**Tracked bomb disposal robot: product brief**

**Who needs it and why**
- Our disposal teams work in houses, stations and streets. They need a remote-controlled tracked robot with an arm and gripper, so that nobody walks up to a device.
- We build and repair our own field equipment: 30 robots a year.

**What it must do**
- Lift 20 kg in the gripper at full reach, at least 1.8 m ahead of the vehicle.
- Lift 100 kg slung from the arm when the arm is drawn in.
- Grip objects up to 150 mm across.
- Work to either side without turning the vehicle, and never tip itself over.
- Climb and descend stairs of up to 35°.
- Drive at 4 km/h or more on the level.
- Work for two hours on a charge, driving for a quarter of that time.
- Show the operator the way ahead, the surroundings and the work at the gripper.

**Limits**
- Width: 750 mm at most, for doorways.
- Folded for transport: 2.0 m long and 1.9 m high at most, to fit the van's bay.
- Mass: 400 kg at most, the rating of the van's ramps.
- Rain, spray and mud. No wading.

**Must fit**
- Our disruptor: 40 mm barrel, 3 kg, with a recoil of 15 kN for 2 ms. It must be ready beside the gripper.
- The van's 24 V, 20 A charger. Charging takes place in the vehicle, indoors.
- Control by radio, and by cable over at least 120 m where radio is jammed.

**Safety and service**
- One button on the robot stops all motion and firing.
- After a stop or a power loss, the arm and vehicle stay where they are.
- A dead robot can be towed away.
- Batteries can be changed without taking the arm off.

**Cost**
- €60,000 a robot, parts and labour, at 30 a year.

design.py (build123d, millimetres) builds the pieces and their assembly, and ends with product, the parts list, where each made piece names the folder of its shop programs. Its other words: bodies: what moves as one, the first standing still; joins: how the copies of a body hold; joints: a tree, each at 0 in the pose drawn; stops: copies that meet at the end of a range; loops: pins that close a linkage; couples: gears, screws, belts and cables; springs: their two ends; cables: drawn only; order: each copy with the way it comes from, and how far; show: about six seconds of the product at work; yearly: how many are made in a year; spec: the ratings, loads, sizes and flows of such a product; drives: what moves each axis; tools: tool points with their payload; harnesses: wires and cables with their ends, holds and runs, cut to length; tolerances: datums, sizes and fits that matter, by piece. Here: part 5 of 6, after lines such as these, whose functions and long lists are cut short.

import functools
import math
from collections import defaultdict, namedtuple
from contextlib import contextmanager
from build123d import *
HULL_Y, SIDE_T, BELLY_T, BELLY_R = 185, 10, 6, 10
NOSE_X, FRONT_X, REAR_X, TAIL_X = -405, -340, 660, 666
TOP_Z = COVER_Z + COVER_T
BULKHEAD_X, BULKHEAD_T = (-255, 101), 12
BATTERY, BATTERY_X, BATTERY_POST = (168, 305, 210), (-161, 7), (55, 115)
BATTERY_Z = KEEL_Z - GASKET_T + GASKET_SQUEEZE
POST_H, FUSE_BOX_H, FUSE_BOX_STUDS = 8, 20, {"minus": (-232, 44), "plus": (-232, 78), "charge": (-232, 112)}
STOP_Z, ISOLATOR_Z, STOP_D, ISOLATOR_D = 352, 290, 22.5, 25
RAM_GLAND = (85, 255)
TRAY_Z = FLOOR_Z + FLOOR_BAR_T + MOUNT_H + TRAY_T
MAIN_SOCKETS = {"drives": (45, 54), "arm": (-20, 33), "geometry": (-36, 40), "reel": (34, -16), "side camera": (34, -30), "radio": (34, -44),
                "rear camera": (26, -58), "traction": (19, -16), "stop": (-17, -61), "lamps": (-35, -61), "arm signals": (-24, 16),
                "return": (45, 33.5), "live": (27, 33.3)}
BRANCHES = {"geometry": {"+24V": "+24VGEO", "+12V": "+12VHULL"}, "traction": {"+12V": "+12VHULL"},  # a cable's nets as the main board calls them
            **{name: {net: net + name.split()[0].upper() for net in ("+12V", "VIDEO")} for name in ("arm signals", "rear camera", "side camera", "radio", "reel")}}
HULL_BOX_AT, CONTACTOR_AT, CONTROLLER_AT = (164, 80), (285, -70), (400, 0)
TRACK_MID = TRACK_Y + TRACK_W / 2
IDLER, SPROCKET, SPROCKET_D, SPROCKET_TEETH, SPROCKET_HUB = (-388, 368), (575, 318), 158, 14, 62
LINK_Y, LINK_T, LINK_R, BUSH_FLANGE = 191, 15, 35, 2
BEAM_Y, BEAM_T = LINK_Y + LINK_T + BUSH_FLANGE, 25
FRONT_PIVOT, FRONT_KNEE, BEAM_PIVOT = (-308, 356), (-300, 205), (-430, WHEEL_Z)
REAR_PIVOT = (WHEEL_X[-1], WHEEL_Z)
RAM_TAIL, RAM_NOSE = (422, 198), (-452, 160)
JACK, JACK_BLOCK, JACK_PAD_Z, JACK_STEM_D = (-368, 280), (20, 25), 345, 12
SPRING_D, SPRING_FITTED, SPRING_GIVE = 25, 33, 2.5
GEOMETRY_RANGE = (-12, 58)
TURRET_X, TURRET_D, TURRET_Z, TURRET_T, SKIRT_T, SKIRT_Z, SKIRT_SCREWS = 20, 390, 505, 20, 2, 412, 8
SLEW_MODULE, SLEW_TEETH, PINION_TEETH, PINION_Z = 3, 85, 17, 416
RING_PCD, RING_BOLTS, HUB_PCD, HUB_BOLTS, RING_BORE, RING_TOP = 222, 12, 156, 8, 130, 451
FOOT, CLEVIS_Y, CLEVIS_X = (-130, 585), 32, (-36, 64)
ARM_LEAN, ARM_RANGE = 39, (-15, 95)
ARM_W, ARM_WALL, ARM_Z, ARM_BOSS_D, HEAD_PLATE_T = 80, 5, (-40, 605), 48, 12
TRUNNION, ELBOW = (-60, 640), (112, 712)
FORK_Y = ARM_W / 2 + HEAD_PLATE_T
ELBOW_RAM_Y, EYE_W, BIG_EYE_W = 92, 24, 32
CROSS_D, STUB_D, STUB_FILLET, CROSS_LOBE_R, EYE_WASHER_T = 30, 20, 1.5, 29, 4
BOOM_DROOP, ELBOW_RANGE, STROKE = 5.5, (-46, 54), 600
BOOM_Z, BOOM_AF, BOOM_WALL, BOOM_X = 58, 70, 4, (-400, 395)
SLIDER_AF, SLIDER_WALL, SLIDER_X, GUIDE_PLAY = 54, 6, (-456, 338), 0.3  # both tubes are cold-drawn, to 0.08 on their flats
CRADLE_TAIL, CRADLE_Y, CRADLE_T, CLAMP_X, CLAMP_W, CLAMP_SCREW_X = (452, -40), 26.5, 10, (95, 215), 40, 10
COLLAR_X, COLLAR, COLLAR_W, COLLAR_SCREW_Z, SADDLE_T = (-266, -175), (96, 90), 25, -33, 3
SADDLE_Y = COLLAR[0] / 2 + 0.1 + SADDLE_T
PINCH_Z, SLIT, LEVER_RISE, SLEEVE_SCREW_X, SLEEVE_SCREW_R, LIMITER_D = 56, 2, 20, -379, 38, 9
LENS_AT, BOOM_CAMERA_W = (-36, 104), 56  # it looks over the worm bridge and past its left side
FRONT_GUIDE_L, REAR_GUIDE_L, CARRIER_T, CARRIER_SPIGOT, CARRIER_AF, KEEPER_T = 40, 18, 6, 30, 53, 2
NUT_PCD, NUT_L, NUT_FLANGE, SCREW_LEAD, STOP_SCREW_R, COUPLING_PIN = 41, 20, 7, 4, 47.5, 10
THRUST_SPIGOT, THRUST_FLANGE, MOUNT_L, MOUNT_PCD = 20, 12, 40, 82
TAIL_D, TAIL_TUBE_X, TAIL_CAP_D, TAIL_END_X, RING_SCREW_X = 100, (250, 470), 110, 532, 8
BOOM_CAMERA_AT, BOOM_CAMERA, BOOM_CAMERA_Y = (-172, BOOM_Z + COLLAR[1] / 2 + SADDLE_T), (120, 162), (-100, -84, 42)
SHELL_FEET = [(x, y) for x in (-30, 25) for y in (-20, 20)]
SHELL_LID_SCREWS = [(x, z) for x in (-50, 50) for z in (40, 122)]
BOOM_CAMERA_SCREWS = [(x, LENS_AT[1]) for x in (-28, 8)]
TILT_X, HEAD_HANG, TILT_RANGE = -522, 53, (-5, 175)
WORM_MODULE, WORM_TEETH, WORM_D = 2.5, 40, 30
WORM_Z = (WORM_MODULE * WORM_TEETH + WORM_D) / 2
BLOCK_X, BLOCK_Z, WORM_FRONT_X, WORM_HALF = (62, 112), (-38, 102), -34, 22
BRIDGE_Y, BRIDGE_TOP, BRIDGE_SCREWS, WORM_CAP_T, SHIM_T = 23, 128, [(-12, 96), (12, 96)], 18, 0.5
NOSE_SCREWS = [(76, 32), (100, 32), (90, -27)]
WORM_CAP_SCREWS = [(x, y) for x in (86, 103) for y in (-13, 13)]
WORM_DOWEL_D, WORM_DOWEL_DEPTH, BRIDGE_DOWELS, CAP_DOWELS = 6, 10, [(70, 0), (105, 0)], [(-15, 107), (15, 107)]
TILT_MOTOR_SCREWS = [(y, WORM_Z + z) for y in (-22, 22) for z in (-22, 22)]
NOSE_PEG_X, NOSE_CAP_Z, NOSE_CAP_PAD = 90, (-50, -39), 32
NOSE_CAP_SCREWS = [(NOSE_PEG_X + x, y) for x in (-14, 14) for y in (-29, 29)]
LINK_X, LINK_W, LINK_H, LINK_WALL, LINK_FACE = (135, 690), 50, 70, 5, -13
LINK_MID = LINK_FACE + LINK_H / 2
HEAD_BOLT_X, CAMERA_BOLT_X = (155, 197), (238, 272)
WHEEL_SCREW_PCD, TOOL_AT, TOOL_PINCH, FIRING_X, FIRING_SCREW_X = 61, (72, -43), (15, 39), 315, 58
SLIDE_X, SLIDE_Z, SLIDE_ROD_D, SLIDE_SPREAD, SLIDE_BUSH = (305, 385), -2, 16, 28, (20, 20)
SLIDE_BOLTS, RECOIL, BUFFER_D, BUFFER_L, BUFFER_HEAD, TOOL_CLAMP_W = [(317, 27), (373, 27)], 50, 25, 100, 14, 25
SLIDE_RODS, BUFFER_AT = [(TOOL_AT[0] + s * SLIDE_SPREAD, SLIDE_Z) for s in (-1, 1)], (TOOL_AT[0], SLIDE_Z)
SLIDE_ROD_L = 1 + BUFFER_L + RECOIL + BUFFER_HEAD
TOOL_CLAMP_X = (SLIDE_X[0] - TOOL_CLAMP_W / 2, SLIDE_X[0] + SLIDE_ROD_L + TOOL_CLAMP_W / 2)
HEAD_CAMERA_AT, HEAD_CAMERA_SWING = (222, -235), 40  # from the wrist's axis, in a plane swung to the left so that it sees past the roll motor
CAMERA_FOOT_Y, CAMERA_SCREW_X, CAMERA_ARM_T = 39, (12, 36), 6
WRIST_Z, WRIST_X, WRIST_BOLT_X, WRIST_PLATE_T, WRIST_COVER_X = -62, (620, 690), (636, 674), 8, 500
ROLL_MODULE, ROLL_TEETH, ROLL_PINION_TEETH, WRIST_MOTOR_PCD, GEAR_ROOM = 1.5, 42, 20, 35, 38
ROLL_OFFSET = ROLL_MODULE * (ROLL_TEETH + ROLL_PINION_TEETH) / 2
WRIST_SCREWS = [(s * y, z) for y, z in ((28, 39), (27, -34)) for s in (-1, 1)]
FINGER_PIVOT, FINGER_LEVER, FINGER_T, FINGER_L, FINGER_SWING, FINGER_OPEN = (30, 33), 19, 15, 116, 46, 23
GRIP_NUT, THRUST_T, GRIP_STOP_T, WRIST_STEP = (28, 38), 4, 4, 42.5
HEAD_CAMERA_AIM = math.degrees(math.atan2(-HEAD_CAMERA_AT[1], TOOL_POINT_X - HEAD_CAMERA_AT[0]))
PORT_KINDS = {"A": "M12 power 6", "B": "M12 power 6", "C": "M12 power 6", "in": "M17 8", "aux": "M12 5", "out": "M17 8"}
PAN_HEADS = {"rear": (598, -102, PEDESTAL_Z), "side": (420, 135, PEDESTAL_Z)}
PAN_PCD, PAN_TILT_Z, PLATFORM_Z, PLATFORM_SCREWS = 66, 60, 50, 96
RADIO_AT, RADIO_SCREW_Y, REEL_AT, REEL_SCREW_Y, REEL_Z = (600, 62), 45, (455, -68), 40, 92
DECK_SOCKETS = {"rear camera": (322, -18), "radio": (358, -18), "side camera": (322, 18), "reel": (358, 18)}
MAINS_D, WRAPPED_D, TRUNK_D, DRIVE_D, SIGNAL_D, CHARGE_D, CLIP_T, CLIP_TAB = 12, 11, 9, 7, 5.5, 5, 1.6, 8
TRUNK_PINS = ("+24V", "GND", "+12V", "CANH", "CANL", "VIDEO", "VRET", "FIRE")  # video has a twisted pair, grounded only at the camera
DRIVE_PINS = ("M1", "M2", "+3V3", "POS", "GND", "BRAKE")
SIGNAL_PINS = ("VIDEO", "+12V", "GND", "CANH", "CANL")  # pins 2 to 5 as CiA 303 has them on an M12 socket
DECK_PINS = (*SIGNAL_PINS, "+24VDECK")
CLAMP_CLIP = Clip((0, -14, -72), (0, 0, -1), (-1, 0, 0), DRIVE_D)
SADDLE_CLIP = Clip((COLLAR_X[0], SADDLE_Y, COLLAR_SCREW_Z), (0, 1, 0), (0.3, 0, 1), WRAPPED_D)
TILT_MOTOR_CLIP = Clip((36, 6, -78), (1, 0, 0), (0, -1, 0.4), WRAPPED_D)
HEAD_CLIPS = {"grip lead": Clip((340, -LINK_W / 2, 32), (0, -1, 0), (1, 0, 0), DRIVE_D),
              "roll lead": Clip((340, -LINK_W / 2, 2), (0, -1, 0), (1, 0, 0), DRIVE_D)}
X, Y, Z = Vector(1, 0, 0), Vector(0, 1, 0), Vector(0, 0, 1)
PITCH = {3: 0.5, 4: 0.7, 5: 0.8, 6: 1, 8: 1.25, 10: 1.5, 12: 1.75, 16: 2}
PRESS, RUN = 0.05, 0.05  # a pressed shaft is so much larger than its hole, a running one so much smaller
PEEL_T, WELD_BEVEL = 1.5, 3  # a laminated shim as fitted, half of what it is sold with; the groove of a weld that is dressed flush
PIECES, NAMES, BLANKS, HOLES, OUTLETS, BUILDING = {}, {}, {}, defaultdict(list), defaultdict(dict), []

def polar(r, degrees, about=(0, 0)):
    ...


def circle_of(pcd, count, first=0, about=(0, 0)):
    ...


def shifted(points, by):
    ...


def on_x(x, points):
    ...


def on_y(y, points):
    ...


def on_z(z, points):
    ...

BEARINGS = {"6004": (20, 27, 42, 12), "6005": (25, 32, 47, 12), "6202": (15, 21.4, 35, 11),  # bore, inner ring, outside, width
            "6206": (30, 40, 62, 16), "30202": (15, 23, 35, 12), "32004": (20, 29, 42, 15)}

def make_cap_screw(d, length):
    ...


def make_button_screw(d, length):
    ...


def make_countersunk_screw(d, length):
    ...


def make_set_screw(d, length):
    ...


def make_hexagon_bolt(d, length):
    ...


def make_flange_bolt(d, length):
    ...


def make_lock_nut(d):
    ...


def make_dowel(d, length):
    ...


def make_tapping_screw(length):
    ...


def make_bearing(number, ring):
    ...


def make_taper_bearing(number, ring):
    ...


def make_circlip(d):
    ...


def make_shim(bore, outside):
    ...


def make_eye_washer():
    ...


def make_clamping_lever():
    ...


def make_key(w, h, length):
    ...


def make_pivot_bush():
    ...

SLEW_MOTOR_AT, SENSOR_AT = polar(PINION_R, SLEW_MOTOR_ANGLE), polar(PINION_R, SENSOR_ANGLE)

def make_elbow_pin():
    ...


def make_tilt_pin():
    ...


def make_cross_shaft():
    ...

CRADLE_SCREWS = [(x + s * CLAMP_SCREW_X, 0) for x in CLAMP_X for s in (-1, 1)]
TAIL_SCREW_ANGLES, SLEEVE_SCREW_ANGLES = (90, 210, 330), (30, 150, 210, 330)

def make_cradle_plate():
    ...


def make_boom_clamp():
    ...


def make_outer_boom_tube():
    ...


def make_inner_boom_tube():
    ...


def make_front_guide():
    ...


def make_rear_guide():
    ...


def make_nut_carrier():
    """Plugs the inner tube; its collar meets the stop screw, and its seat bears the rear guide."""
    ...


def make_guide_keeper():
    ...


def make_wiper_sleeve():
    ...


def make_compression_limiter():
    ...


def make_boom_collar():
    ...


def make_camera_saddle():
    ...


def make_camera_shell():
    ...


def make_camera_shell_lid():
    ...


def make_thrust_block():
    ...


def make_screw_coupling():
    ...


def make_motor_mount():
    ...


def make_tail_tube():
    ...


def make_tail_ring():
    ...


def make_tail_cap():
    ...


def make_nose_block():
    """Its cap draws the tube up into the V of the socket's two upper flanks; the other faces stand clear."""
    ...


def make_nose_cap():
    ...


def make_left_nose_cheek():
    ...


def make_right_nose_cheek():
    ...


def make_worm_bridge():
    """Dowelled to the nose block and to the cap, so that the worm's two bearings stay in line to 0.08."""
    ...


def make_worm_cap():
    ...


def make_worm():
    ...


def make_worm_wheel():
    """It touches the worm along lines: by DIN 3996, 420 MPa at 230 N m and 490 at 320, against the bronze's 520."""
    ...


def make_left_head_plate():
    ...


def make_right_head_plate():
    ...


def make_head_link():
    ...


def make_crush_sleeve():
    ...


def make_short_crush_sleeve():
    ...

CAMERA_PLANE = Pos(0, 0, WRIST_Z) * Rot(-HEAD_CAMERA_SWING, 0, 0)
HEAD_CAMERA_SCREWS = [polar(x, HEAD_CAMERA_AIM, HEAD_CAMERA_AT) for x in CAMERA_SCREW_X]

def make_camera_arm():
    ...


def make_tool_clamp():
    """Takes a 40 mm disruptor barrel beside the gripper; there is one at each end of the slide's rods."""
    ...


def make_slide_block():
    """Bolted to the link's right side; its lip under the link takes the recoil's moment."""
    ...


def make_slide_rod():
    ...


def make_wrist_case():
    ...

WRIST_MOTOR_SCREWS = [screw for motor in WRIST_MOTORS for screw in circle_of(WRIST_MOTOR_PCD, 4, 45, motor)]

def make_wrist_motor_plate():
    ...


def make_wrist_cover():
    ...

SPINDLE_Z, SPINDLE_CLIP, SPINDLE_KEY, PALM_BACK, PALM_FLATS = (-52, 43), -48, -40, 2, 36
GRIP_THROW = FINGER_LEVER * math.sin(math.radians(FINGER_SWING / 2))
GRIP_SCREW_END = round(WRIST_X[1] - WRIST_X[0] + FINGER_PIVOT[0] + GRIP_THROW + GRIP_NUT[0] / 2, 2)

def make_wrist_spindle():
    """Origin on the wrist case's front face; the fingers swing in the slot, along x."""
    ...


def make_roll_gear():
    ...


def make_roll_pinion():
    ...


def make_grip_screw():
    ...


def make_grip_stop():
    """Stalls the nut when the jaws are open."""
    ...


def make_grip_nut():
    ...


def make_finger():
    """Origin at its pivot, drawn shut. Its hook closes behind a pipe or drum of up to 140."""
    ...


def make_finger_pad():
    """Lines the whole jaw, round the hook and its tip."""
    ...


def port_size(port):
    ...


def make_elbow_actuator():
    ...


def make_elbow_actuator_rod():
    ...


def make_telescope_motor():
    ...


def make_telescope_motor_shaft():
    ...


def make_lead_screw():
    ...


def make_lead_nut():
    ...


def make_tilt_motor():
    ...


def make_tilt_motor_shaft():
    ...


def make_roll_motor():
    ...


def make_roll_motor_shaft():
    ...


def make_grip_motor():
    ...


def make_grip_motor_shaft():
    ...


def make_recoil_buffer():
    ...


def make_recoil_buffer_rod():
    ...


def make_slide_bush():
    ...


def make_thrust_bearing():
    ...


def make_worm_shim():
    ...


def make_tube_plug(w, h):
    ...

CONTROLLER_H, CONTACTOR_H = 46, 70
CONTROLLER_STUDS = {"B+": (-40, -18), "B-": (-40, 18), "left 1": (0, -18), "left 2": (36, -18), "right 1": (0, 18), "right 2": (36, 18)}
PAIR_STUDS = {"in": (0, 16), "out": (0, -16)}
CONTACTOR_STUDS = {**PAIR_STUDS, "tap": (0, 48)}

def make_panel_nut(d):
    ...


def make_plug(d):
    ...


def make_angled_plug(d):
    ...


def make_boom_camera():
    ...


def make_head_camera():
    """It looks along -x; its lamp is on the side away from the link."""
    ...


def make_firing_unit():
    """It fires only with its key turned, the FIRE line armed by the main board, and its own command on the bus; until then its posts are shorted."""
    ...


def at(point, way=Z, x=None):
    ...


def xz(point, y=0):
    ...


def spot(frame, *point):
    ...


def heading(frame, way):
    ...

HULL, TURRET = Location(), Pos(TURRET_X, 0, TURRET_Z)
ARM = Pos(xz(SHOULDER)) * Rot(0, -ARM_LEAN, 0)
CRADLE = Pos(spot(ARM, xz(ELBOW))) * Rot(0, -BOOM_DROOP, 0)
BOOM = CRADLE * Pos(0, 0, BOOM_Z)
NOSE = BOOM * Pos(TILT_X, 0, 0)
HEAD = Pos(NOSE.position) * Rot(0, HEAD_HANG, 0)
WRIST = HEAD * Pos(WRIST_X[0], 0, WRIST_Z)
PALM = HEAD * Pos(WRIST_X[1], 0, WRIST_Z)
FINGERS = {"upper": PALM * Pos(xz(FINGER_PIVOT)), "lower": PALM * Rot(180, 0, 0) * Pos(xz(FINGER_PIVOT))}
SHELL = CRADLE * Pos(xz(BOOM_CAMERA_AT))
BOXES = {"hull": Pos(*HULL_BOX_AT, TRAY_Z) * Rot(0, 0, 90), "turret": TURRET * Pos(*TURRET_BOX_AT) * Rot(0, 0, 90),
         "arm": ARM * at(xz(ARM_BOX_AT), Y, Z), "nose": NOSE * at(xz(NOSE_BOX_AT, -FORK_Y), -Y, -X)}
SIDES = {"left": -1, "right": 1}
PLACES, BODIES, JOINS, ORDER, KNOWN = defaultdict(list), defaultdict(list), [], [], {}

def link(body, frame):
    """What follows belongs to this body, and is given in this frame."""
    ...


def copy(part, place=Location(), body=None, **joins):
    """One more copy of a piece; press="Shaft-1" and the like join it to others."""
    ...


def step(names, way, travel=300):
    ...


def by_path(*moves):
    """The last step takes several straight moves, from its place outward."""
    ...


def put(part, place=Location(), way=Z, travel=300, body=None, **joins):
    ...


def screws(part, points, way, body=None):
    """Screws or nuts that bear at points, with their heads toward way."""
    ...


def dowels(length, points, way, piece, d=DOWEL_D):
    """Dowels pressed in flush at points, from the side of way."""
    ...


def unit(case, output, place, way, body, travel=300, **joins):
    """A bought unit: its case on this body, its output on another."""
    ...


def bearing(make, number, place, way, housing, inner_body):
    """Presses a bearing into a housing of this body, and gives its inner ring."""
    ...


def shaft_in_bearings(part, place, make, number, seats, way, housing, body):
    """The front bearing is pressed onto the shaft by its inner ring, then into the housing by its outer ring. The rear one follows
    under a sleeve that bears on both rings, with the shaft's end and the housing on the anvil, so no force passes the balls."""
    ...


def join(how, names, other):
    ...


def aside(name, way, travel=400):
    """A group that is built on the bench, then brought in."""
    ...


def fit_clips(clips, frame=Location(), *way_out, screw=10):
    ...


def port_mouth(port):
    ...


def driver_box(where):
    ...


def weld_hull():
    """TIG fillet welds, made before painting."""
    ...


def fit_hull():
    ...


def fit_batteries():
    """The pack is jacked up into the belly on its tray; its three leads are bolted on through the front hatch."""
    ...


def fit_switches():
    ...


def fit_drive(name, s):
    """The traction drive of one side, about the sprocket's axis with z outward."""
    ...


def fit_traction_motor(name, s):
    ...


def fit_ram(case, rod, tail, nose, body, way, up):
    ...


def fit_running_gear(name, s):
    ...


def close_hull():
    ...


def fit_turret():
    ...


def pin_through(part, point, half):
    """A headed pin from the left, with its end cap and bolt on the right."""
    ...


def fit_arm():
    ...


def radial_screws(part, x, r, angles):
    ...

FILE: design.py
def fit_telescope():
    link("boom", BOOM)
    put(make_outer_boom_tube())
    with aside("slider", X, 1000):
        link("nose", BOOM)
        put(make_inner_boom_tube())
        put(make_nut_carrier(), Pos(SLIDER_X[1], 0, 0), X)
        radial_screws(make_countersunk_screw(6, 16), SLIDER_X[1] - CARRIER_SPIGOT / 2, SLIDER_AF / 2, TAIL_SCREW_ANGLES)
        guide = SLIDER_X[1] + CARRIER_T
        flange = guide + REAR_GUIDE_L + KEEPER_T
        put(make_rear_guide(), Pos(guide, 0, 0), X)
        put(make_guide_keeper(), Pos(flange - KEEPER_T, 0, 0), X)
        step([copy(make_lead_nut(), Pos(flange - NUT_L, 0, 0)), copy(make_lead_screw(), body="lead screw")], X, 700)
        screws(make_button_screw(5, 20), on_x(flange + NUT_FLANGE, circle_of(NUT_PCD, 3)), X)
    put(make_front_guide(), Pos(BOOM_X[0], 0, 0), -X)
    step([copy(make_boom_collar(), Pos(x, 0, 0)) for x in COLLAR_X], -X, 350)
    screws(make_button_screw(8, 20), [(COLLAR_X[0], 0, -STOP_SCREW_R)], -Z)
    KNOWN["stop screw"] = BODIES["boom"][-1]
    put(make_wiper_sleeve(), Pos(BOOM_X[0], 0, 0), -X)
    radial_screws(make_compression_limiter(), SLEEVE_SCREW_X, BOOM_AF / 2, SLEEVE_SCREW_ANGLES)
    radial_screws(make_button_screw(6, 10), SLEEVE_SCREW_X, SLEEVE_SCREW_R, SLEEVE_SCREW_ANGLES)
    step([copy(make_boom_clamp(), Pos(x, 0, 0), clamp="Outer boom tube-1") for x in CLAMP_X], X, 400)
    step([copy(make_clamping_lever(), at((x, 19, PINCH_Z), Y, xz(polar(1, LEVER_RISE)))) for x in CLAMP_X], Y, 50)
    fit_clips({"telescope lead": CLAMP_CLIP}, Pos(CLAMP_X[1], 0, 0))
    put(make_tail_ring(), Pos(TAIL_TUBE_X[0], 0, 0), X)
    back = BOOM_X[1] + THRUST_FLANGE
    with aside("thrust block", X):
        block = put(make_thrust_block(), Pos(BOOM_X[1], 0, 0))
        seats = ((BOOM_X[1] - THRUST_SPIGOT, X), (back, -X))
        join("press", [bearing(make_bearing, "6202", at((x, 0, 0), way), -way, block, "lead screw") for x, way in seats], "Lead screw-1")
    radial_screws(make_button_screw(6, 10), BOOM_X[1] - THRUST_SPIGOT / 2, BOOM_AF / 2, TAIL_SCREW_ANGLES)
    coupling = put(make_screw_coupling(), at((back, 0, 0), X, Y), X, body="lead screw")
    put(make_dowel(5, 30), Pos(back + COUPLING_PIN, 0, -15), travel=40, body="lead screw", press=[coupling, "Lead screw-1"])
    put(make_motor_mount(), at((back, 0, 0), X, Y), X)
    unit(make_telescope_motor(), make_telescope_motor_shaft(), at((back + MOUNT_L, 0, 0), -X, Y), X, "lead screw")
    for point in on_x(BOOM_X[1], circle_of(MOUNT_PCD, 3, 30)):
        screws(make_cap_screw(5, 60), [point], -X)
    put(make_set_screw(6, 10), Pos(back + 28, 0, 15.99), travel=60, body="lead screw")
    put(make_tail_tube(), way=X)
    radial_screws(make_tapping_screw(13), TAIL_TUBE_X[0] + RING_SCREW_X, TAIL_D / 2, TAIL_SCREW_ANGLES)
    radial_screws(make_button_screw(5, 12), BOOM_X[1] + THRUST_FLANGE / 2, TAIL_D / 2, TAIL_SCREW_ANGLES)
    put(make_tail_cap(), at((TAIL_TUBE_X[1], 0, 0), X, Y), X)
    radial_screws(make_button_screw(5, 8), TAIL_TUBE_X[1] - 8, TAIL_CAP_D / 2, TAIL_SCREW_ANGLES)


def fit_boom_camera():
    link("boom", BOOM)
    with aside("boom camera", Z):
        put(make_camera_saddle())
        link("boom", SHELL)
        put(make_camera_shell())
        screws(make_tapping_screw(13), on_z(-SADDLE_T, SHELL_FEET), -Z)
        put(make_boom_camera(), Pos(0, *LENS_AT))
        by_path(X * 20, Z * -24, Y * -200)
        screws(make_button_screw(5, 12), on_y(LENS_AT[0] + BOOM_CAMERA_W / 2 + 4, BOOM_CAMERA_SCREWS), Y)
        by_path(Y * 70)
        put(make_camera_shell_lid(), way=-Y)
        screws(make_tapping_screw(13), on_y(BOOM_CAMERA_Y[1] - 3, SHELL_LID_SCREWS), -Y)
    for s, places in ((-1, COLLAR_X), (1, COLLAR_X[1:])):
        screws(make_button_screw(5, 12), [(x, s * SADDLE_Y, COLLAR_SCREW_Z) for x in places], Y * s)
    fit_clips({"boom trunk": SADDLE_CLIP}, screw=12)


def fit_boom():
    link("boom", CRADLE)
    with aside("boom", Z):
        fit_telescope()
        fit_boom_camera()
        link("boom", CRADLE)
        for s in (-1, 1):
            plate = put(make_cradle_plate(), Pos(0, s * (CRADLE_Y + CRADLE_T / 2) - CRADLE_T / 2, 0), Y * s)
            screws(make_button_screw(8, 25), on_y(s * (CRADLE_Y + CRADLE_T), CRADLE_SCREWS), Y * s)
            put(make_pivot_bush(), at((0, s * (CRADLE_Y + CRADLE_T), 0), Y * -s), Y * s, press=plate)
        put(make_cross_shaft(), at(xz(CRADLE_TAIL), Y), Y)
        screws(make_set_screw(5, 10), [(CRADLE_TAIL[0] + (CROSS_D - RUN) / 2 + 10, s * (CRADLE_Y + CRADLE_T / 2), CRADLE_TAIL[1]) for s in (-1, 1)], X)
    link("arm", ARM)
    # the shims take up 1.5 either way of the welded fork's width, inside and out
    for s in (-1, 1):
        put(make_shim(25, 36), at(xz(ELBOW, s * ARM_W / 2), Y * -s))
        by_path(X * 52, Y * s * 100)
    pin = put(make_elbow_pin(), at(xz(ELBOW, -FORK_Y), Y), -Y)
    put(make_shim(25, 36), at(xz(ELBOW, FORK_Y), Y), Y, 12)
    put(make_circlip(25), at(xz(ELBOW, FORK_Y + PEEL_T + 0.15), Y), Y, 12, snap=pin)
    for s in (-1, 1):
        screws(make_set_screw(6, 10), [(ELBOW[0] + 22.5 - RUN / 2, s * (ARM_W + HEAD_PLATE_T) / 2, ELBOW[1])], X)
        by_path(X * 22, Y * s * 100)
    link("arm", HULL)
    for name, s in SIDES.items():
        tail, nose = spot(ARM, xz(TRUNNION, s * ELBOW_RAM_Y)), spot(CRADLE, xz(CRADLE_TAIL, s * ELBOW_RAM_Y))
        fit_ram(make_elbow_actuator(), make_elbow_actuator_rod(), tail, nose, f"{name} elbow ram", Y * s, Z)
        for eye, body in ((tail, "arm"), (nose, "boom")):
            for part, rise in ((make_eye_washer(), 0), (make_flange_bolt(10, 16), EYE_WASHER_T)):
                screws(part, [eye + Y * s * (EYE_W / 2 + 0.1 + rise)], Y * s, body)


def fit_nose():
    link("nose", NOSE)
    worm_line, motor = at((0, 0, WORM_Z), X, Z), at((BLOCK_X[1], 0, WORM_Z), -X, Z)
    with aside("nose", -X):
        block = put(make_nose_block())
        rear = bearing(make_taper_bearing, "32004", worm_line * Pos(0, 0, BLOCK_X[0]), -X, block, "worm")
        worm = put(make_worm(), worm_line, -X, body="worm", press=rear)
        dowels(35, on_z(BRIDGE_TOP, BRIDGE_DOWELS), Z, put(make_worm_bridge()), WORM_DOWEL_D)
        screws(make_button_screw(8, 40), on_z(BRIDGE_TOP, WORM_CAP_SCREWS), Z)
        with aside("worm cap", -X):
            cap = put(make_worm_cap(), Pos(WORM_FRONT_X, 0, 0))
            put(make_worm_shim(), at((WORM_FRONT_X - BEARINGS["30202"][3], 0, WORM_Z), -X), X)
            join("press", [bearing(make_taper_bearing, "30202", at((WORM_FRONT_X, 0, WORM_Z), -X), X, cap, "worm")], worm)
        dowels(WORM_CAP_T + WORM_DOWEL_DEPTH, on_x(WORM_FRONT_X - WORM_CAP_T, CAP_DOWELS), -X, cap, WORM_DOWEL_D)
        screws(make_button_screw(8, 35), on_x(WORM_FRONT_X - WORM_CAP_T, BRIDGE_SCREWS), -X)
        unit(make_tilt_motor(), make_tilt_motor_shaft(), motor, X, "worm")
        screws(make_cap_screw(5, 16), on_x(BLOCK_X[1] + 6, TILT_MOTOR_SCREWS), X)
        for s, cheek in ((-1, make_left_nose_cheek()), (1, make_right_nose_cheek())):
            put(cheek, Pos(0, s * (ARM_W + HEAD_PLATE_T) / 2, 0), Y * s)
            screws(make_countersunk_screw(8, 25), on_y(s * FORK_Y, NOSE_SCREWS), Y * s)
        driver_box("nose")
        fit_clips({"nose trunk": TILT_MOTOR_CLIP}, motor)
    cap = put(make_nose_cap(), way=-Z, travel=40, clamp="Inner boom tube-1")
    dowels(24, [(NOSE_PEG_X, 0, NOSE_CAP_Z[0] + 5)], -Z, cap)
    screws(make_button_screw(8, 25), on_z(NOSE_CAP_Z[0], NOSE_CAP_SCREWS), -Z)


def fit_wrist():
    link("head", WRIST)
    length = WRIST_X[1] - WRIST_X[0]

    def axis(x, z=0):
        return at((x, 0, z), X, Z)

    case = put(make_wrist_case())
    seats = [axis(GEAR_ROOM), axis(length - BEARINGS["6005"][3])]  # a forked punch reaches the front outer ring past the palm's flats
    spindle = shaft_in_bearings(make_wrist_spindle(), axis(length), make_bearing, "6005", seats, X, case, "wrist")
    put(make_key(5, 5, 12), axis(length + SPINDLE_KEY, 9.5), Z, 10, "wrist", press=spindle)
    by_path(Z * 10, X * -60)
    put(make_roll_gear(), axis(GEAR_ROOM - 16), -X, body="wrist", press=spindle)
    put(make_circlip(25), axis(length + SPINDLE_CLIP - 1.3), -X, body="wrist", snap=spindle)
    put(make_thrust_bearing(), axis(length + SPINDLE_Z[0] - THRUST_T), -X, body="wrist")
    put(make_grip_nut(), Pos(length + FINGER_PIVOT[0], 0, 0), X, body="grip nut")
    put(make_grip_screw(), axis(0), -X, body="grip screw")
    put(make_grip_stop(), axis(GRIP_SCREW_END), X, 20, "grip screw")
    screws(make_button_screw(5, 12), [(GRIP_SCREW_END + GRIP_STOP_T, 0, 0)], X, "grip screw")
    with aside("wrist motors", -X):
        put(make_wrist_motor_plate())
        unit(make_grip_motor(), make_grip_motor_shaft(), axis(-WRIST_PLATE_T), -X, "grip screw")
        face, in_mesh = axis(-WRIST_PLATE_T, -ROLL_OFFSET), Rot(0, 0, 180 / ROLL_PINION_TEETH)
        step([copy(make_roll_motor(), face), copy(make_roll_motor_shaft(), face * in_mesh, "roll pinion")], -X)
        screws(make_cap_screw(4, 16), on_x(0, WRIST_MOTOR_SCREWS), X)
        pinion = axis(GEAR_ROOM - 16, -ROLL_OFFSET) * in_mesh
        put(make_roll_pinion(), pinion, X, body="roll pinion")
        screws(make_set_screw(6, 6), [spot(pinion, 0, 11.99, -8)], heading(pinion, Y), "roll pinion")
    put(make_wrist_cover(), Pos(-WRIST_PLATE_T, 0, 0), -X)
    step([copy(make_cap_screw(4, 20), at(point, -X)) for point in on_x(-WRIST_PLATE_T - 4, WRIST_SCREWS)], -X, 150)


def fit_fingers():
    for name, pivot in FINGERS.items():
        link(f"{name} finger", pivot)
        with aside(f"{name} finger", Z, 80):
            finger = put(make_finger(), Rot(0, -FINGER_OPEN, 0))
            put(make_finger_pad(), Rot(0, -FINGER_OPEN, 0), -Z, glue=finger)
        put(make_dowel(8, 36), at((0, -18, 0), Y), Y, body="wrist", press="Wrist spindle-1")


def fit_recoil_slide():
    (rear, front), end, slide = SLIDE_X, SLIDE_X[0] + SLIDE_ROD_L, "tool slide"
    block = put(make_slide_block())
    for x, way in ((rear, -X), (front, X)):
        step([copy(make_slide_bush(), at(point, -way), press=block) for point in on_x(x, SLIDE_RODS)], way, 30)
    unit(make_recoil_buffer(), make_recoil_buffer_rod(), at((end - BUFFER_HEAD - RECOIL, *BUFFER_AT), X), X, slide, 120)
    put(make_panel_nut(BUFFER_D), at((front, *BUFFER_AT), X, Z), X, 100)
    step([copy(make_slide_rod(), at(point, X), slide) for point in on_x(rear, SLIDE_RODS)], X, 100)
    for x, s, seats in zip(TOOL_CLAMP_X, (-1, 1), (SLIDE_RODS, [*SLIDE_RODS, BUFFER_AT])):
        put(make_tool_clamp(), Pos(x, 0, 0), X * s, 30, slide)
        screws(make_button_screw(8, 35), on_x(x + s * TOOL_CLAMP_W / 2, seats), X * s, slide)
    screws(make_cap_screw(8, 30), [(x, TOOL_AT[0] + TOOL_PINCH[0], TOOL_AT[1] - TOOL_PINCH[1]) for x in TOOL_CLAMP_X], Y, slide)

def fit_head():
    link("head", NOSE)
    with aside("head", -Z, 130):
        link("head", HEAD)
        tube = put(make_head_link())
        put(make_tube_plug(LINK_W, LINK_H), at((LINK_X[0], 0, LINK_MID), -X, Y), -X, press=tube)
        outer = LINK_W / 2 + HEAD_PLATE_T
        with aside("head fork", -X):
            put(make_worm_wheel(), at((0, 0, 0), Y, X))
            for s, plate in ((-1, make_left_head_plate()), (1, make_right_head_plate())):
                put(plate, Pos(0, s * (outer - HEAD_PLATE_T / 2), 0), Y * s)
                screws(make_countersunk_screw(8, 25), on_y(s * outer, circle_of(WHEEL_SCREW_PCD, 4, 45)), Y * s)
        screws(make_hexagon_bolt(10, 90), [(x, -outer, LINK_MID) for x in HEAD_BOLT_X], -Y)
        screws(make_lock_nut(10), [(x, outer, LINK_MID) for x in HEAD_BOLT_X], Y)
        with aside("head camera", -Y):
            put(make_camera_arm())
            put(make_head_camera(), CAMERA_PLANE * Pos(xz(HEAD_CAMERA_AT)) * Rot(0, 180 - HEAD_CAMERA_AIM, 0), heading(CAMERA_PLANE, Y))
            heads = [spot(CAMERA_PLANE, point) for point in on_y(-CAMERA_FOOT_Y - CAMERA_ARM_T, HEAD_CAMERA_SCREWS)]
            screws(make_button_screw(5, 16), heads, heading(CAMERA_PLANE, -Y))
        screws(make_cap_screw(6, 65), [(x, -LINK_W / 2 - CAMERA_ARM_T, LINK_MID) for x in CAMERA_BOLT_X], -Y)
        screws(make_lock_nut(6), [(x, LINK_W / 2, LINK_MID) for x in CAMERA_BOLT_X], Y)
        put(make_firing_unit(), Pos(FIRING_X, 0, LINK_FACE + LINK_H))
        screws(make_button_screw(5, 10), on_z(LINK_FACE + LINK_H + 4, circle_of(2 * FIRING_SCREW_X, 2, 0, (FIRING_X, 0))), Z)
        with aside("recoil slide", Y):
            fit_recoil_slide()
        for x, z in SLIDE_BOLTS:
            put(make_short_crush_sleeve(), at((x, LINK_W / 2 - LINK_WALL, z), -Y), X, LINK_X[1] - x + 10)
            screws(make_cap_screw(8, 65), [(x, -LINK_W / 2, z)], -Y)
        fit_clips(HEAD_CLIPS)
        with aside("wrist", -Z):
            fit_wrist()
        for x in WRIST_BOLT_X:
            put(make_crush_sleeve(), Pos(x, 0, LINK_FACE + LINK_WALL), X)
            screws(make_cap_screw(8, 80), [(x, 0, LINK_FACE + LINK_H)], Z)
        put(make_tube_plug(LINK_W, LINK_H), at((LINK_X[1], 0, LINK_MID), X, Y), X, press=tube)
        fit_fingers()
    link("nose", NOSE)
    pin_through(make_tilt_pin(), (0, 0), FORK_Y)


def lay_out():
    weld_hull()
    fit_hull()
    fit_batteries()
    for name, s in SIDES.items():
        fit_drive(name, s)
    for name, s in SIDES.items():
        fit_traction_motor(name, s)
    fit_switches()
    for name, s in SIDES.items():
        fit_running_gear(name, s)
    close_hull()
    fit_turret()
    fit_arm()
    fit_boom()
    fit_nose()
    fit_head()


# ================================================================ joints and drives
JOINTS, LOOPS, COUPLES, DRIVES, STOPS, SPRINGS = [], [], [], [], [], []


def joint(name, on, moves, point, axis, limits=None, kind="hinge", **words):
    JOINTS.append({"name": name, "type": kind, "on": on, "moves": moves, "at": point, "axis": axis, **({"range": list(limits)} if limits else {}), **words})


def drive(name, by, rated, peak, speed, **words):
    DRIVES.append({"joint": name, "by": by, "rated": rated, "peak": peak, "speed": speed, "brake": True, **words})


def couple(follows, leads, between, **words):
    COUPLES.append({"follows": follows, "drive": leads, "between": between, **words})


def ram_joints(body, base, tail, carried, nose):
    joint(f"{body} swing", base, body, tail, Y)
    joint(f"{body} stroke", body, f"{body} rod", nose, (nose - tail).normalized(), kind="slide")
    LOOPS.append({"between": [f"{body} rod", carried], "at": nose, "axis": Y})


def track_joints(name, s):
    n, y, track = (s + 3) // 2, s * (LINK_Y + LINK_T / 2), f"Track-{(s + 3) // 2}"
    joint(f"{name} track", "hull", f"{name} sprocket", xz(SPROCKET, s * TRACK_MID), -Y)
    drive(f"{name} track", [f"Traction motor-{n}", f"Traction output-{n}"], 45, 150, 900)
    rocker, jack_y, lever = f"{name} tension arm", s * (BEAM_Y + BEAM_T / 2), FRONT_PIVOT[0] - JACK[0] + JACK_STEM_D / 2
    give = -round(math.degrees(SPRING_GIVE / lever), 1)
    joint(rocker, "hull", rocker, xz(FRONT_PIVOT, jack_y), Y, (give, 0))
    SPRINGS.append({"copy": f"Tension spring-{n}", "from": ["hull", (JACK[0], jack_y, JACK_PAD_Z - SPRING_FITTED)], "to": [rocker, (JACK[0], jack_y, JACK_PAD_Z)]})
    STOPS.append({"joint": rocker, "at": give, "between": [f"Tension arm-{n}", f"Jack screw-{n}"]})
    STOPS.append({"joint": rocker, "at": 0, "between": [KNOWN[name, "wheels"][-1][-1], track]})
    for body, carrier, centre, wheel in KNOWN[name, "wheels"]:
        joint(body, carrier, body, centre, -Y)
        couple(body, f"{name} track", [wheel, f"Sprocket-{n}"], belt=track)
    # 4 kN on a lever of 200 to 255; the track's path changes by +1.7 and -0.8 mm, which the sprung idler takes up
    joint(f"{name} geometry", "hull", f"{name} rear link", xz(SPROCKET, y), -Y, GEOMETRY_RANGE)
    drive(f"{name} geometry", [f"Track actuator-{n}", f"Track actuator rod-{n}"], 800, 950, 7)
    joint(f"{name} beam", f"{name} rear link", f"{name} beam", xz(REAR_PIVOT, y), Y)
    joint(f"{name} front link", "hull", f"{name} front link", xz(FRONT_PIVOT, y), -Y)
    LOOPS.append({"between": [f"{name} front link", f"{name} beam"], "at": xz(BEAM_PIVOT, y), "axis": Y})
    ram_joints(f"{name} track ram", "hull", xz(RAM_TAIL, s * TRACK_MID), f"{name} beam", xz(RAM_NOSE, s * TRACK_MID))


def arm_joints():
    slew = SLEW_TEETH / PINION_TEETH
    # The controller keeps the links apart. From the load pin, the joints' angles and the main board's inclinometer it works out
    # the tipping moment, and stops reach and slew at 650 N m over the sides, less on a slope
    joint("turret", "hull", "turret", (TURRET_X, 0, RING_TOP - 20), Z, (-180, 180))
    drive("turret", ["Slew motor-1", "Slew motor shaft-1"], 350, 500, 12)
    for body, point, pinion in (("slew pinion", SLEW_MOTOR_AT, "Slew pinion-1"), ("sensor pinion", SENSOR_AT, "Sensor pinion-1")):
        joint(body, "turret", body, spot(TURRET, *point, -TURRET_T), Z)
        couple(body, "turret", [pinion, "Slewing ring gear-1"], ratio=slew)

    joint("shoulder", "turret", "arm", ARM.position, -Y, [a - ARM_LEAN for a in ARM_RANGE])
    drive("shoulder", ["Shoulder actuator-1", "Shoulder actuator rod-1"], 1330, 1800, 6)
    ram_joints("shoulder ram", "turret", xz(FOOT), "arm", spot(ARM, xz(TRUNNION)))

    joint("elbow", "arm", "boom", CRADLE.position, Y, ELBOW_RANGE)
    drive("elbow", ["Elbow actuator-1", "Elbow actuator rod-1"], 840, 1500, 5)
    for name, s in SIDES.items():
        ram_joints(f"{name} elbow ram", "arm", spot(ARM, xz(TRUNNION, s * ELBOW_RAM_Y)), "boom", spot(CRADLE, xz(CRADLE_TAIL, s * ELBOW_RAM_Y)))

    # 3.9 N m on Tr20x4 pushes with 2.25 kN; the guides bear 8 kN at full reach and load, so it moves up to a friction of 0.28.
    ahead = heading(BOOM, -X)
    joint("telescope", "boom", "nose", BOOM.position, ahead, (0, STROKE), "slide")
    drive("telescope", ["Telescope motor-1", "Telescope motor shaft-1"], 2250, 3500, 30)
    joint("lead screw", "boom", "lead screw", spot(BOOM, BOOM_X[1], 0, 0), ahead)
    couple("lead screw", "telescope", ["Lead screw-1", "Lead nut-1"], ratio=-360 / SCREW_LEAD, unit=True)
    STOPS.append({"joint": "telescope", "at": 0, "between": ["Nose block-1", "Wiper sleeve-1"]})
    STOPS.append({"joint": "telescope", "at": STROKE, "between": ["Nut carrier-1", KNOWN["stop screw"]]})

    # 22 N m through a 40:1 worm that passes on 42% when greased and 26% when dry; the current is limited to the wheel's rating
    joint("head tilt", "nose", "head", NOSE.position, Y, TILT_RANGE)
    drive("head tilt", ["Tilt motor-1", "Tilt motor shaft-1"], 230, 320, 13)
    joint("worm", "nose", "worm", spot(NOSE, 0, 0, WORM_Z), -ahead)
    couple("worm", "head tilt", ["Worm-1", "Worm wheel-1"], ratio=-WORM_TEETH)

    # A shot of 15 kN for 2 ms throws the 3 kg disruptor and its slide back with 105 J. The buffer stops them with 2.5 kN,
    # which is 110 N m on the worm wheel, 180 N m on the fork, and two thirds of what the lead screw's bearing bears at rest
    out = heading(HEAD, X)
    joint("recoil", "head", "tool slide", spot(HEAD, SLIDE_X[0], *BUFFER_AT), -out, (0, RECOIL), "slide", holds_by="load")
    STOPS.append({"joint": "recoil", "at": 0, "between": ["Tool clamp-1", "Slide block-1"]})
    STOPS.append({"joint": "recoil", "at": RECOIL, "between": ["Recoil buffer rod-1", "Recoil buffer-1"]})

    joint("wrist", "head", "wrist", PALM.position, out)
    drive("wrist", ["Roll motor-1", "Roll motor shaft-1"], 30, 45, 60)
    joint("roll pinion", "head", "roll pinion", spot(WRIST, 0, 0, -ROLL_OFFSET), out)
    couple("roll pinion", "wrist", ["Roll pinion-1", "Roll gear-1"], ratio=-ROLL_TEETH / ROLL_PINION_TEETH)

    joint("gripper", "wrist", "grip nut", spot(PALM, FINGER_PIVOT[0], 0, 0), out, (-GRIP_THROW, GRIP_THROW), "slide")
    drive("gripper", ["Grip motor-1", "Grip motor shaft-1"], 5600, 7000, 2.1, **{"with": "wrist"})
    joint("grip screw", "wrist", "grip screw", PALM.position, out)
    couple("gripper", "grip screw", ["Grip nut-1", "Grip screw-1"], ratio=-PITCH[10] / 360)
    STOPS.append({"joint": "gripper", "at": -GRIP_THROW, "between": ["Grip nut-1", "Wrist spindle-1"]})
    STOPS.append({"joint": "gripper", "at": GRIP_THROW, "between": ["Grip nut-1", "Grip stop-1"]})
    for name, pivot in FINGERS.items():
        joint(f"{name} finger", "wrist", f"{name} finger", pivot.position, heading(pivot, -Y))
        LOOPS.append({"between": ["grip nut", f"{name} finger"], "type": "slot", "at": spot(pivot, 0, 0, -FINGER_LEVER), "axis": Y, "along": heading(pivot, Z)})


def set_in_motion():
    for name, s in SIDES.items():
        track_joints(name, s)
    arm_joints()
    for n, (name, base) in enumerate(PAN_HEADS.items(), 1):
        joint(f"{name} pan", "hull", f"{name} pan", Vector(base) + Z * 20, Z, (-175, 175))
        joint(f"{name} tilt", f"{name} pan", f"{name} camera", Vector(base) + Z * PAN_TILT_Z, Y, (-55, 55))
        drive(f"{name} pan", [f"Pan base-{n}", f"Pan body-{n}"], 3, 5, 40)
        drive(f"{name} tilt", [f"Pan body-{n}", f"Tilt platform-{n}"], 3, 5, 40)
    joint("reel", "hull", "reel", (*REEL_AT, TOP_Z + REEL_Z), Y)
    drive("reel", ["Reel frame-1", "Reel drum-1"], 1.2, 3, 1100, brake=False)


# ================================================================ wiring
# Rails
#   battery        two 12 V 90 Ah batteries > fuse box on their posts > 175 A fuse > isolator, > 30 A fuse > charge socket, and > 1 A fuse > battery fan
#   24 V live      isolator > contactor, and > 15 A fuse on it > main board, 5 A
#   24 V traction  contactor > traction controller, 2 x 37 A, 2 x 82 A on stairs, and > 40 A fuse on it > main board, 36 A
#   24 V arm       main board relay > 20 A breaker > slip ring > turret, arm and nose boxes; the controller holds the sum to 20 A
#   24 V geometry  24 V traction > 15 A breaker > hull box, 2 x 7 A; in every box each motor has a 12 A fuse, and the brakes 2 A
#   24 V deck      main board relay > 5 A breaker > motors of the pan and tilt heads and the reel, and > arming switch > FIRE
#   24 V auxiliary 24 V live > 7.5 A breaker > headlamps 1 A, coils 0.6 A and the converters
#   12 V           6 A converter on the main board > a current limiter each for radio, media converter, both deck cameras, hull and arm,
#                  and one more in each box for its camera or sensor; it stays on at a stop, and feeds no motor
#   3.3 V          a converter on each board > its controller and the position sensors
# Drives (motor, position sensor and brake share one cable, in which the sensor's three cores have their own screen)
#   traction motors, brakes and encoders: traction controller
#   hull box A, C: track actuators
#   turret box A: shoulder; B: load pin; C: slew motor and brake; aux: slew sensor
#   arm box A, C: elbow; B: telescope; aux: boom camera
#   nose box A: tilt and brake; B: grip; C: roll and brake; aux: head camera; out: firing unit
# The stop button lies in the feed of the contactor's and the relay's coils: it cuts all drives and FIRE, and the spring brakes fall.
# The breakers and limiters reset themselves. The traction brakes are released by hand through the two service hatches.
HARNESSES = []
Cable = namedtuple("Cable", "kind d nets cores")  # a core for each pin, or None
TRUNK_CORES = [("orange 0.75 mm2", 1), ("white", 0.05), ("blue", 0.05), ("yellow", 0.02), ("green", 0.02), ("violet 0.5 mm2", 2)]
TRUNK = Cable("8x0.25 screened robot cable", TRUNK_D, TRUNK_PINS, [("red 4 mm2", 20), ("black 4 mm2", 20), *TRUNK_CORES])
HULL_TRUNK = Cable("5x0.25 screened cable", TRUNK_D, TRUNK_PINS, [("red 2.5 mm2", 14), ("black 2.5 mm2", 14), *TRUNK_CORES[:3]])
RING_SIGNALS = Cable("6x0.25 screened cable", DRIVE_D, TRUNK_PINS[2:], TRUNK_CORES)
FIRING = Cable("5x0.25 screened robot cable", SIGNAL_D, TRUNK_PINS, [None, ("black 0.75 mm2", 2), *TRUNK_CORES[:3], None, None, TRUNK_CORES[-1]])
SIGNAL = Cable("5x0.34 screened robot cable", SIGNAL_D, SIGNAL_PINS, [("yellow", 0.02), ("red 0.75 mm2", 1.5), ("black 0.75 mm2", 1.5), ("white", 0.05), ("blue", 0.05)])
DECK = Cable("6x0.34 screened robot cable", SIGNAL_D, DECK_PINS, [*SIGNAL.cores, ("violet 0.5 mm2", 0.8)])
GAUGE = Cable("3x0.34 screened cable", SIGNAL_D, DRIVE_PINS, [None, None, ("red", 0.02), ("yellow", 0.02), ("black", 0.02)])
BUS = Cable("4x0.25 screened cable", 5, ("+12V", "CANH", "GND", "CANL"), [("brown 0.5 mm2", 0.3), ("white", 0.05), ("blue 0.5 mm2", 0.3), ("black", 0.05)])
ENCODER = Cable("6x0.25 screened cable", 5, ("+5V", "GND", "A", "B", "BRAKE+", "BRAKE-"),
                [("brown", 0.1), ("white", 0.1), ("green", 0.02), ("yellow", 0.02), ("pink", 0.8), ("grey", 0.8)])
COAX = Cable("coax RG58", 5, (), [])


def drive_cable(amps):
    return Cable("6x0.34 screened robot cable", DRIVE_D, DRIVE_PINS,
                 [("brown 1.5 mm2", amps), ("blue 1.5 mm2", amps), ("red", 0.02), ("yellow", 0.02), ("black", 0.5), ("green", 0.5)])


def socket_of(name, which="lead", **words):
    piece, n = name.rsplit("-", 1)
    (by, point, way), place = OUTLETS[piece][which], PLACES[piece][int(n) - 1]
    return {"on": name, "by": by, "at": spot(place, point), "out": heading(place, way), **words}


def plugged(socket, part, place):
    """Screws a plug that shows outside onto its socket."""
    link(next(body for body, names in BODIES.items() if socket in names), place)
    end = socket_of(put(part, travel=20))
    return {"drawn": end["on"], "at": end["at"], "out": end["out"]}


def cord_plug(name, which):
    end = socket_of(name, which)
    return end | plugged(name, make_plug(12), at(end["at"], end["out"]))


def port(box, name, angle=None):
    """A plug on a driver box; an angled one lets its cable out at this angle on the lid."""
    mouth = BOXES[box] * port_mouth(name) * Rot(0, 0, angle or 0)
    end = {"on": KNOWN[box, name], "by": PORT_KINDS[name], "keyed": "coloured ring", "at": mouth.position, "out": heading(mouth, Z)}
    if name == "aux":
        end.update(nets={"+12V": "+12VAUX"})
    if port_size(name) == 17:  # a hybrid plug with two 2 mm power contacts
        end.update(amps=26, mm2=4)
    plug = make_plug if angle is None else make_angled_plug
    end |= plugged(KNOWN[box, name], plug(port_size(name)), mouth)
    if box == "hull":  # plugged before the hull is closed
        link("hull", HULL)
        by_path(Z * 80, X * 150, Z * 200)
        ORDER.insert(next(k for k, done in enumerate(ORDER) if done.get("put") == ["Tray gasket-1"]), ORDER.pop())
    return end


def header(name, **words):
    return {"board": "Main board-1", "ref": f"J{list(MAIN_SOCKETS).index(name) + 1}", "keyed": "coloured housing", "nets": BRANCHES.get(name, {}), **words}


def lug(name, point, out, row=Z):
    return {"on": name, "by": "ring M8", "at": point, "out": Vector(out).normalized(), "row": row}


def harness(name, via, after, cover=None, **words):
    """One run: its two ends, with free lengths, points and holds between them."""
    holds = {f"hold {k}": stop for k, stop in enumerate((v for v in via[1:-1] if isinstance(v, dict)), 1)}
    keys = iter(["a", *holds, "b"])
    run = [next(keys) if isinstance(v, dict) else v for v in via]
    ends = {key: {k: v for k, v in end.items() if k != "nets"} for key, end in (("a", via[0]), ("b", via[-1]))}
    for end, other in ("ab", "ba"):  # a unit's flying lead gets its plug once it is threaded
        if ends[other].get("by") == "lead":
            ends[end]["fitted_in_place"] = True
    HARNESSES.append({"name": name, "ends": ends, "holds": holds, "runs": [{"via": run, "cover": cover} if cover else run],
                      **({"after": after} if after else {}), **words})


def lead(name, cable, *via, after=None, cover=None):
    nets = [">".join(dict.fromkeys(end.get("nets", {}).get(net, net) for end in (via[0], via[-1]))) for net in cable.nets]
    cores = [[net, str(pin), str(pin), *core] for pin, (net, core) in enumerate(zip(nets, cable.cores), 1) if core]
    harness(name, via, after, cover, cables=[{"kind": cable.kind, "d": cable.d, "from": "a", "to": "b", **({"cores": cores} if cores else {})}])


def wire(name, net, size, amps, *via, pin=1, after="Panel nut M22-1"):
    harness(name, via, after, wires=[[net, "a.1", f"b.{pin}", size, amps]])


def wire_supply():
    red, black, amps = "50 mm2 silicone red", "50 mm2 silicone black", 175

    def studs(name, points, z, place=(0, 0)):
        return lambda which, out, layer=0: lug(name, (*shifted([points[which]], place)[0], z + 4 * layer), out)

    pack = studs("Battery fuse box-1", FUSE_BOX_STUDS, BATTERY_Z + BATTERY[2] + FUSE_BOX_H)
    contactor = studs("Contactor-1", CONTACTOR_STUDS, TRAY_Z + CONTACTOR_H, CONTACTOR_AT)
    controller = studs("Traction controller-1", CONTROLLER_STUDS, TRAY_Z + CONTROLLER_H, CONTROLLER_AT)
    switch = {which: lug("Isolator-1", (REAR_X - BELLY_T - 34, v, ISOLATOR_Z), -Z, row=-X) for which, (_, v) in PAIR_STUDS.items()}
    wire("Battery plus", "FUSED", red, amps, pack("plus", X), 335, (-60, 82, 352), KNOWN["battery plus"], 645,
         (165, 140, 315), (270, 135, 235), (350, 110, 222), (470, 95, 222), (580, 35, 232), switch["in"])
    wire("Battery minus", "GND", black, amps, pack("minus", X), 335, (-60, 48, 350), KNOWN["battery minus"], 320,
         (200, 15, 325), (275, 15, 235), controller("B-", -X))
    wire("Contactor feed", "+24V", red, amps, switch["out"], 375, (585, -30, 235), (470, -80, 228), (350, -62, 228), contactor("in", X))
    wire("Controller feed", "TRACTION", red, amps, contactor("out", X), 105, (340, -72, 208), controller("B+", -Y))
    drives, ground = (header(name, by="ring M5", out=X, row=Z) for name in ("drives", "return"))
    wire("Board feed", "TRACTION", "10 mm2 silicone red", 36, contactor("tap", Y), 135, (278, 18, 200), (255, -5, 178), drives)
    wire("Board return", "GND", "10 mm2 silicone black", 40, controller("B-", Y, 1), 205, (335, 40, 203), (300, 10, 175), (255, -30, 170), ground)
    wire("Board live feed", "+24V", "2.5 mm2 silicone red", 5, socket_of("Contactor-1", "live"), 90, (215, -38, 215), header("live"), pin=2)
    harness("Battery fan", (socket_of("Battery fan-1"), 115, (-200, 166, 345), socket_of("Battery fuse box-1", "fan")), "Panel nut M22-1", "sleeve",
            wires=[["FAN", "a.1", "b.1", "0.5 mm2 red", 0.1], ["GND", "a.2", "b.2", "0.5 mm2 black", 0.1]])
    HARNESSES.append({"name": "Charging", "after": "Panel nut M22-1", "holds": {"clip": KNOWN["battery charge"]},
                      "ends": {"socket": socket_of("Charge socket-1", "inside", amps=30, mm2=6), "plus": pack("charge", X), "minus": controller("B-", X + Y, 2)},
                      "runs": [["socket", 630, (545, 40, 255), (470, 125, 238), (290, 158, 240), (170, 160, 320), "clip", 335, (-60, 134, 350), "plus"],
                               ["socket", 320, (555, 35, 250), (480, 70, 225), (410, 65, 212), "minus"]],
                      "wires": [["CHARGE", "socket.1", "plus.1", "6 mm2 flex red", 20], ["GND", "socket.2", "minus.1", "6 mm2 flex black", 20]]})
    for name, s in SIDES.items():
        motor = f"Traction motor-{(s + 3) // 2}"
        for k, colour in ((1, "brown"), (2, "blue")):
            wire(f"{name} motor {k}", f"{name} M{k}".upper(), f"16 mm2 silicone {colour}", 90, socket_of(motor, f"power {k}"), 165,
                 (368 + 35 * k, s * 24, 290), (366 + 35 * k, s * 52, 225), controller(f"{name} {k}", Y * s))
        lead(f"{name} encoder and brake", ENCODER, socket_of(motor, "signals"), 210, (490, s * 18, 290), (530, s * 45, 210),
             socket_of("Traction controller-1", name), after="Panel nut M22-1")


def wire_hull():
    after = "Panel nut M22-1"
    lead("Traction bus", BUS, header("traction"), 240, (235, -105, 240), (310, -120, 245), socket_of("Traction controller-1", "bus", exit=-X, row=Y), after="@electronics")
    lead("Hull trunk", HULL_TRUNK, header("geometry", amps=16), 250, (160, 0, 295), port("hull", "in"), after=after)
    harness("Slip ring feed", (socket_of("Slip ring-1", "power"), 305, (70, -5, 355), (125, -30, 340), (150, -36, 280), header("arm")), "@turret seat",
            wires=[["GND", "a.1", "b.1", "AWG12 silicone black", 20], ["+24VARM", "a.2", "b.2", "AWG12 silicone red", 20]])
    lead("Slip ring signals", RING_SIGNALS, socket_of("Slip ring-1", "signals"), 315, (70, -40, 352), (125, -60, 337), (149, -60, 280),
         header("arm signals"), after="@turret seat")
    HARNESSES.append({"name": "Stop circuit", "after": after,
                      "ends": {"board": {"board": "Main board-1", "ref": header("stop")["ref"], "keyed": "red housing"},
                               "button": socket_of("Stop button-1", "contact"), "coil": socket_of("Contactor-1", "coil")},
                      "runs": [{"via": ["board", 585, (175, -110, 250), (280, -15, 275), (480, 0, 310), "button"], "cover": "sleeve"},
                               {"via": ["board", 160, (175, -125, 225), (215, -80, 215), "coil"], "cover": "sleeve"}],
                      "wires": [["+24VAUX", "board.1", "button.1", "0.75 mm2 red", 0.6], ["RUN", "board.2", "button.2", "0.75 mm2 yellow", 0.6],
                                ["RUN", "board.3", "coil.1", "0.75 mm2 yellow", 0.5], ["COIL", "board.4", "coil.2", "0.75 mm2 blue", 0.5]]})
    HARNESSES.append({"name": "Headlamps", "after": after, "holds": {name: KNOWN[f"lamps {name}"] for name in ("front", "rear")},
                      "ends": {"board": {"board": "Main board-1", "ref": header("lamps")["ref"], "keyed": "white housing"},
                               "left": socket_of("Headlamp-1", "socket"), "right": socket_of("Headlamp-2", "socket")},
                      "runs": [{"via": ["board", 185, (140, -148, 290), "rear", 360, "front"], "cover": "sleeve"},
                               {"via": ["front", 200, (-300, -140, 345), (-255, -100, 365), "left"], "cover": "sleeve"},
                               {"via": ["front", 335, (-300, -135, 360), (-245, -60, 368), (-235, 30, 355), "right"], "cover": "sleeve"}],
                      "wires": [[net, f"board.{pin + k}", f"{name}.{pole}", f"0.75 mm2 {colour}", 0.5]
                                for k, name in enumerate(SIDES) for net, pin, pole, colour in (("+24VAUX", 1, 1, "red"), ("LAMPS", 3, 2, "black"))]})
    for (name, s), socket, way in zip(SIDES.items(), "AC", ([340, (125, -10, 310), (135, -110, 275)], [160, (132, 122, 275)])):
        n = (s + 3) // 2
        gland = {"by": f"Spiral gland-{n}", "at": xz(RAM_GLAND, s * (HULL_Y + 23)), "along": Y}
        lead(f"{name} track actuator", drive_cable(7), port("hull", socket), *way,
             (BULKHEAD_X[1], s * 159, RAM_GLAND[1]), gland, 128, (100, s * 274, 259), socket_of(f"Track actuator-{n}"), after="Track actuator-2")


def wire_deck():
    outside = {"rear camera": (400, (350, -60, 600), (450, -102, 658), socket_of("Pan base-1")), "side camera": (280, (325, 70, 600), socket_of("Pan base-2")),
               "radio": (260, (385, 0, 560), cord_plug("Radio-1", "socket")), "reel": (245, (405, 42, 585), socket_of("Reel frame-1"))}
    for name, (x, y) in DECK_SOCKETS.items():
        cable = SIGNAL if name == "radio" else DECK
        lead(f"{name} feed", cable, header(name), 350, (225, -60, 270), (x - 45, y, 290),
             socket_of(KNOWN[name], "inside"), after="Panel nut M22-1")
        lead(f"{name} cord", cable, cord_plug(KNOWN[name], "outside"), *outside[name], cover="grey braid")
    for n, (name, base) in enumerate(PAN_HEADS.items(), 1):
        lead(f"{name} camera loop", SIGNAL, socket_of(f"Tilt platform-{n}"), 190, Vector(base) + ({"rear": 25, "side": -10}[name], -135, 100),
             cord_plug(f"{name.title()} camera-1", "socket"), cover="grey braid")
    lead("Video aerial lead", COAX, socket_of("Mast aerial-1"), 212, (722, 160, 535), (738, 110, 585), socket_of("Radio-1", "video"))
    lead("Command aerial lead", COAX, socket_of("Stub aerial-1"), 332, (705, -90, 528), (735, 15, 578), socket_of("Radio-1", "command"))
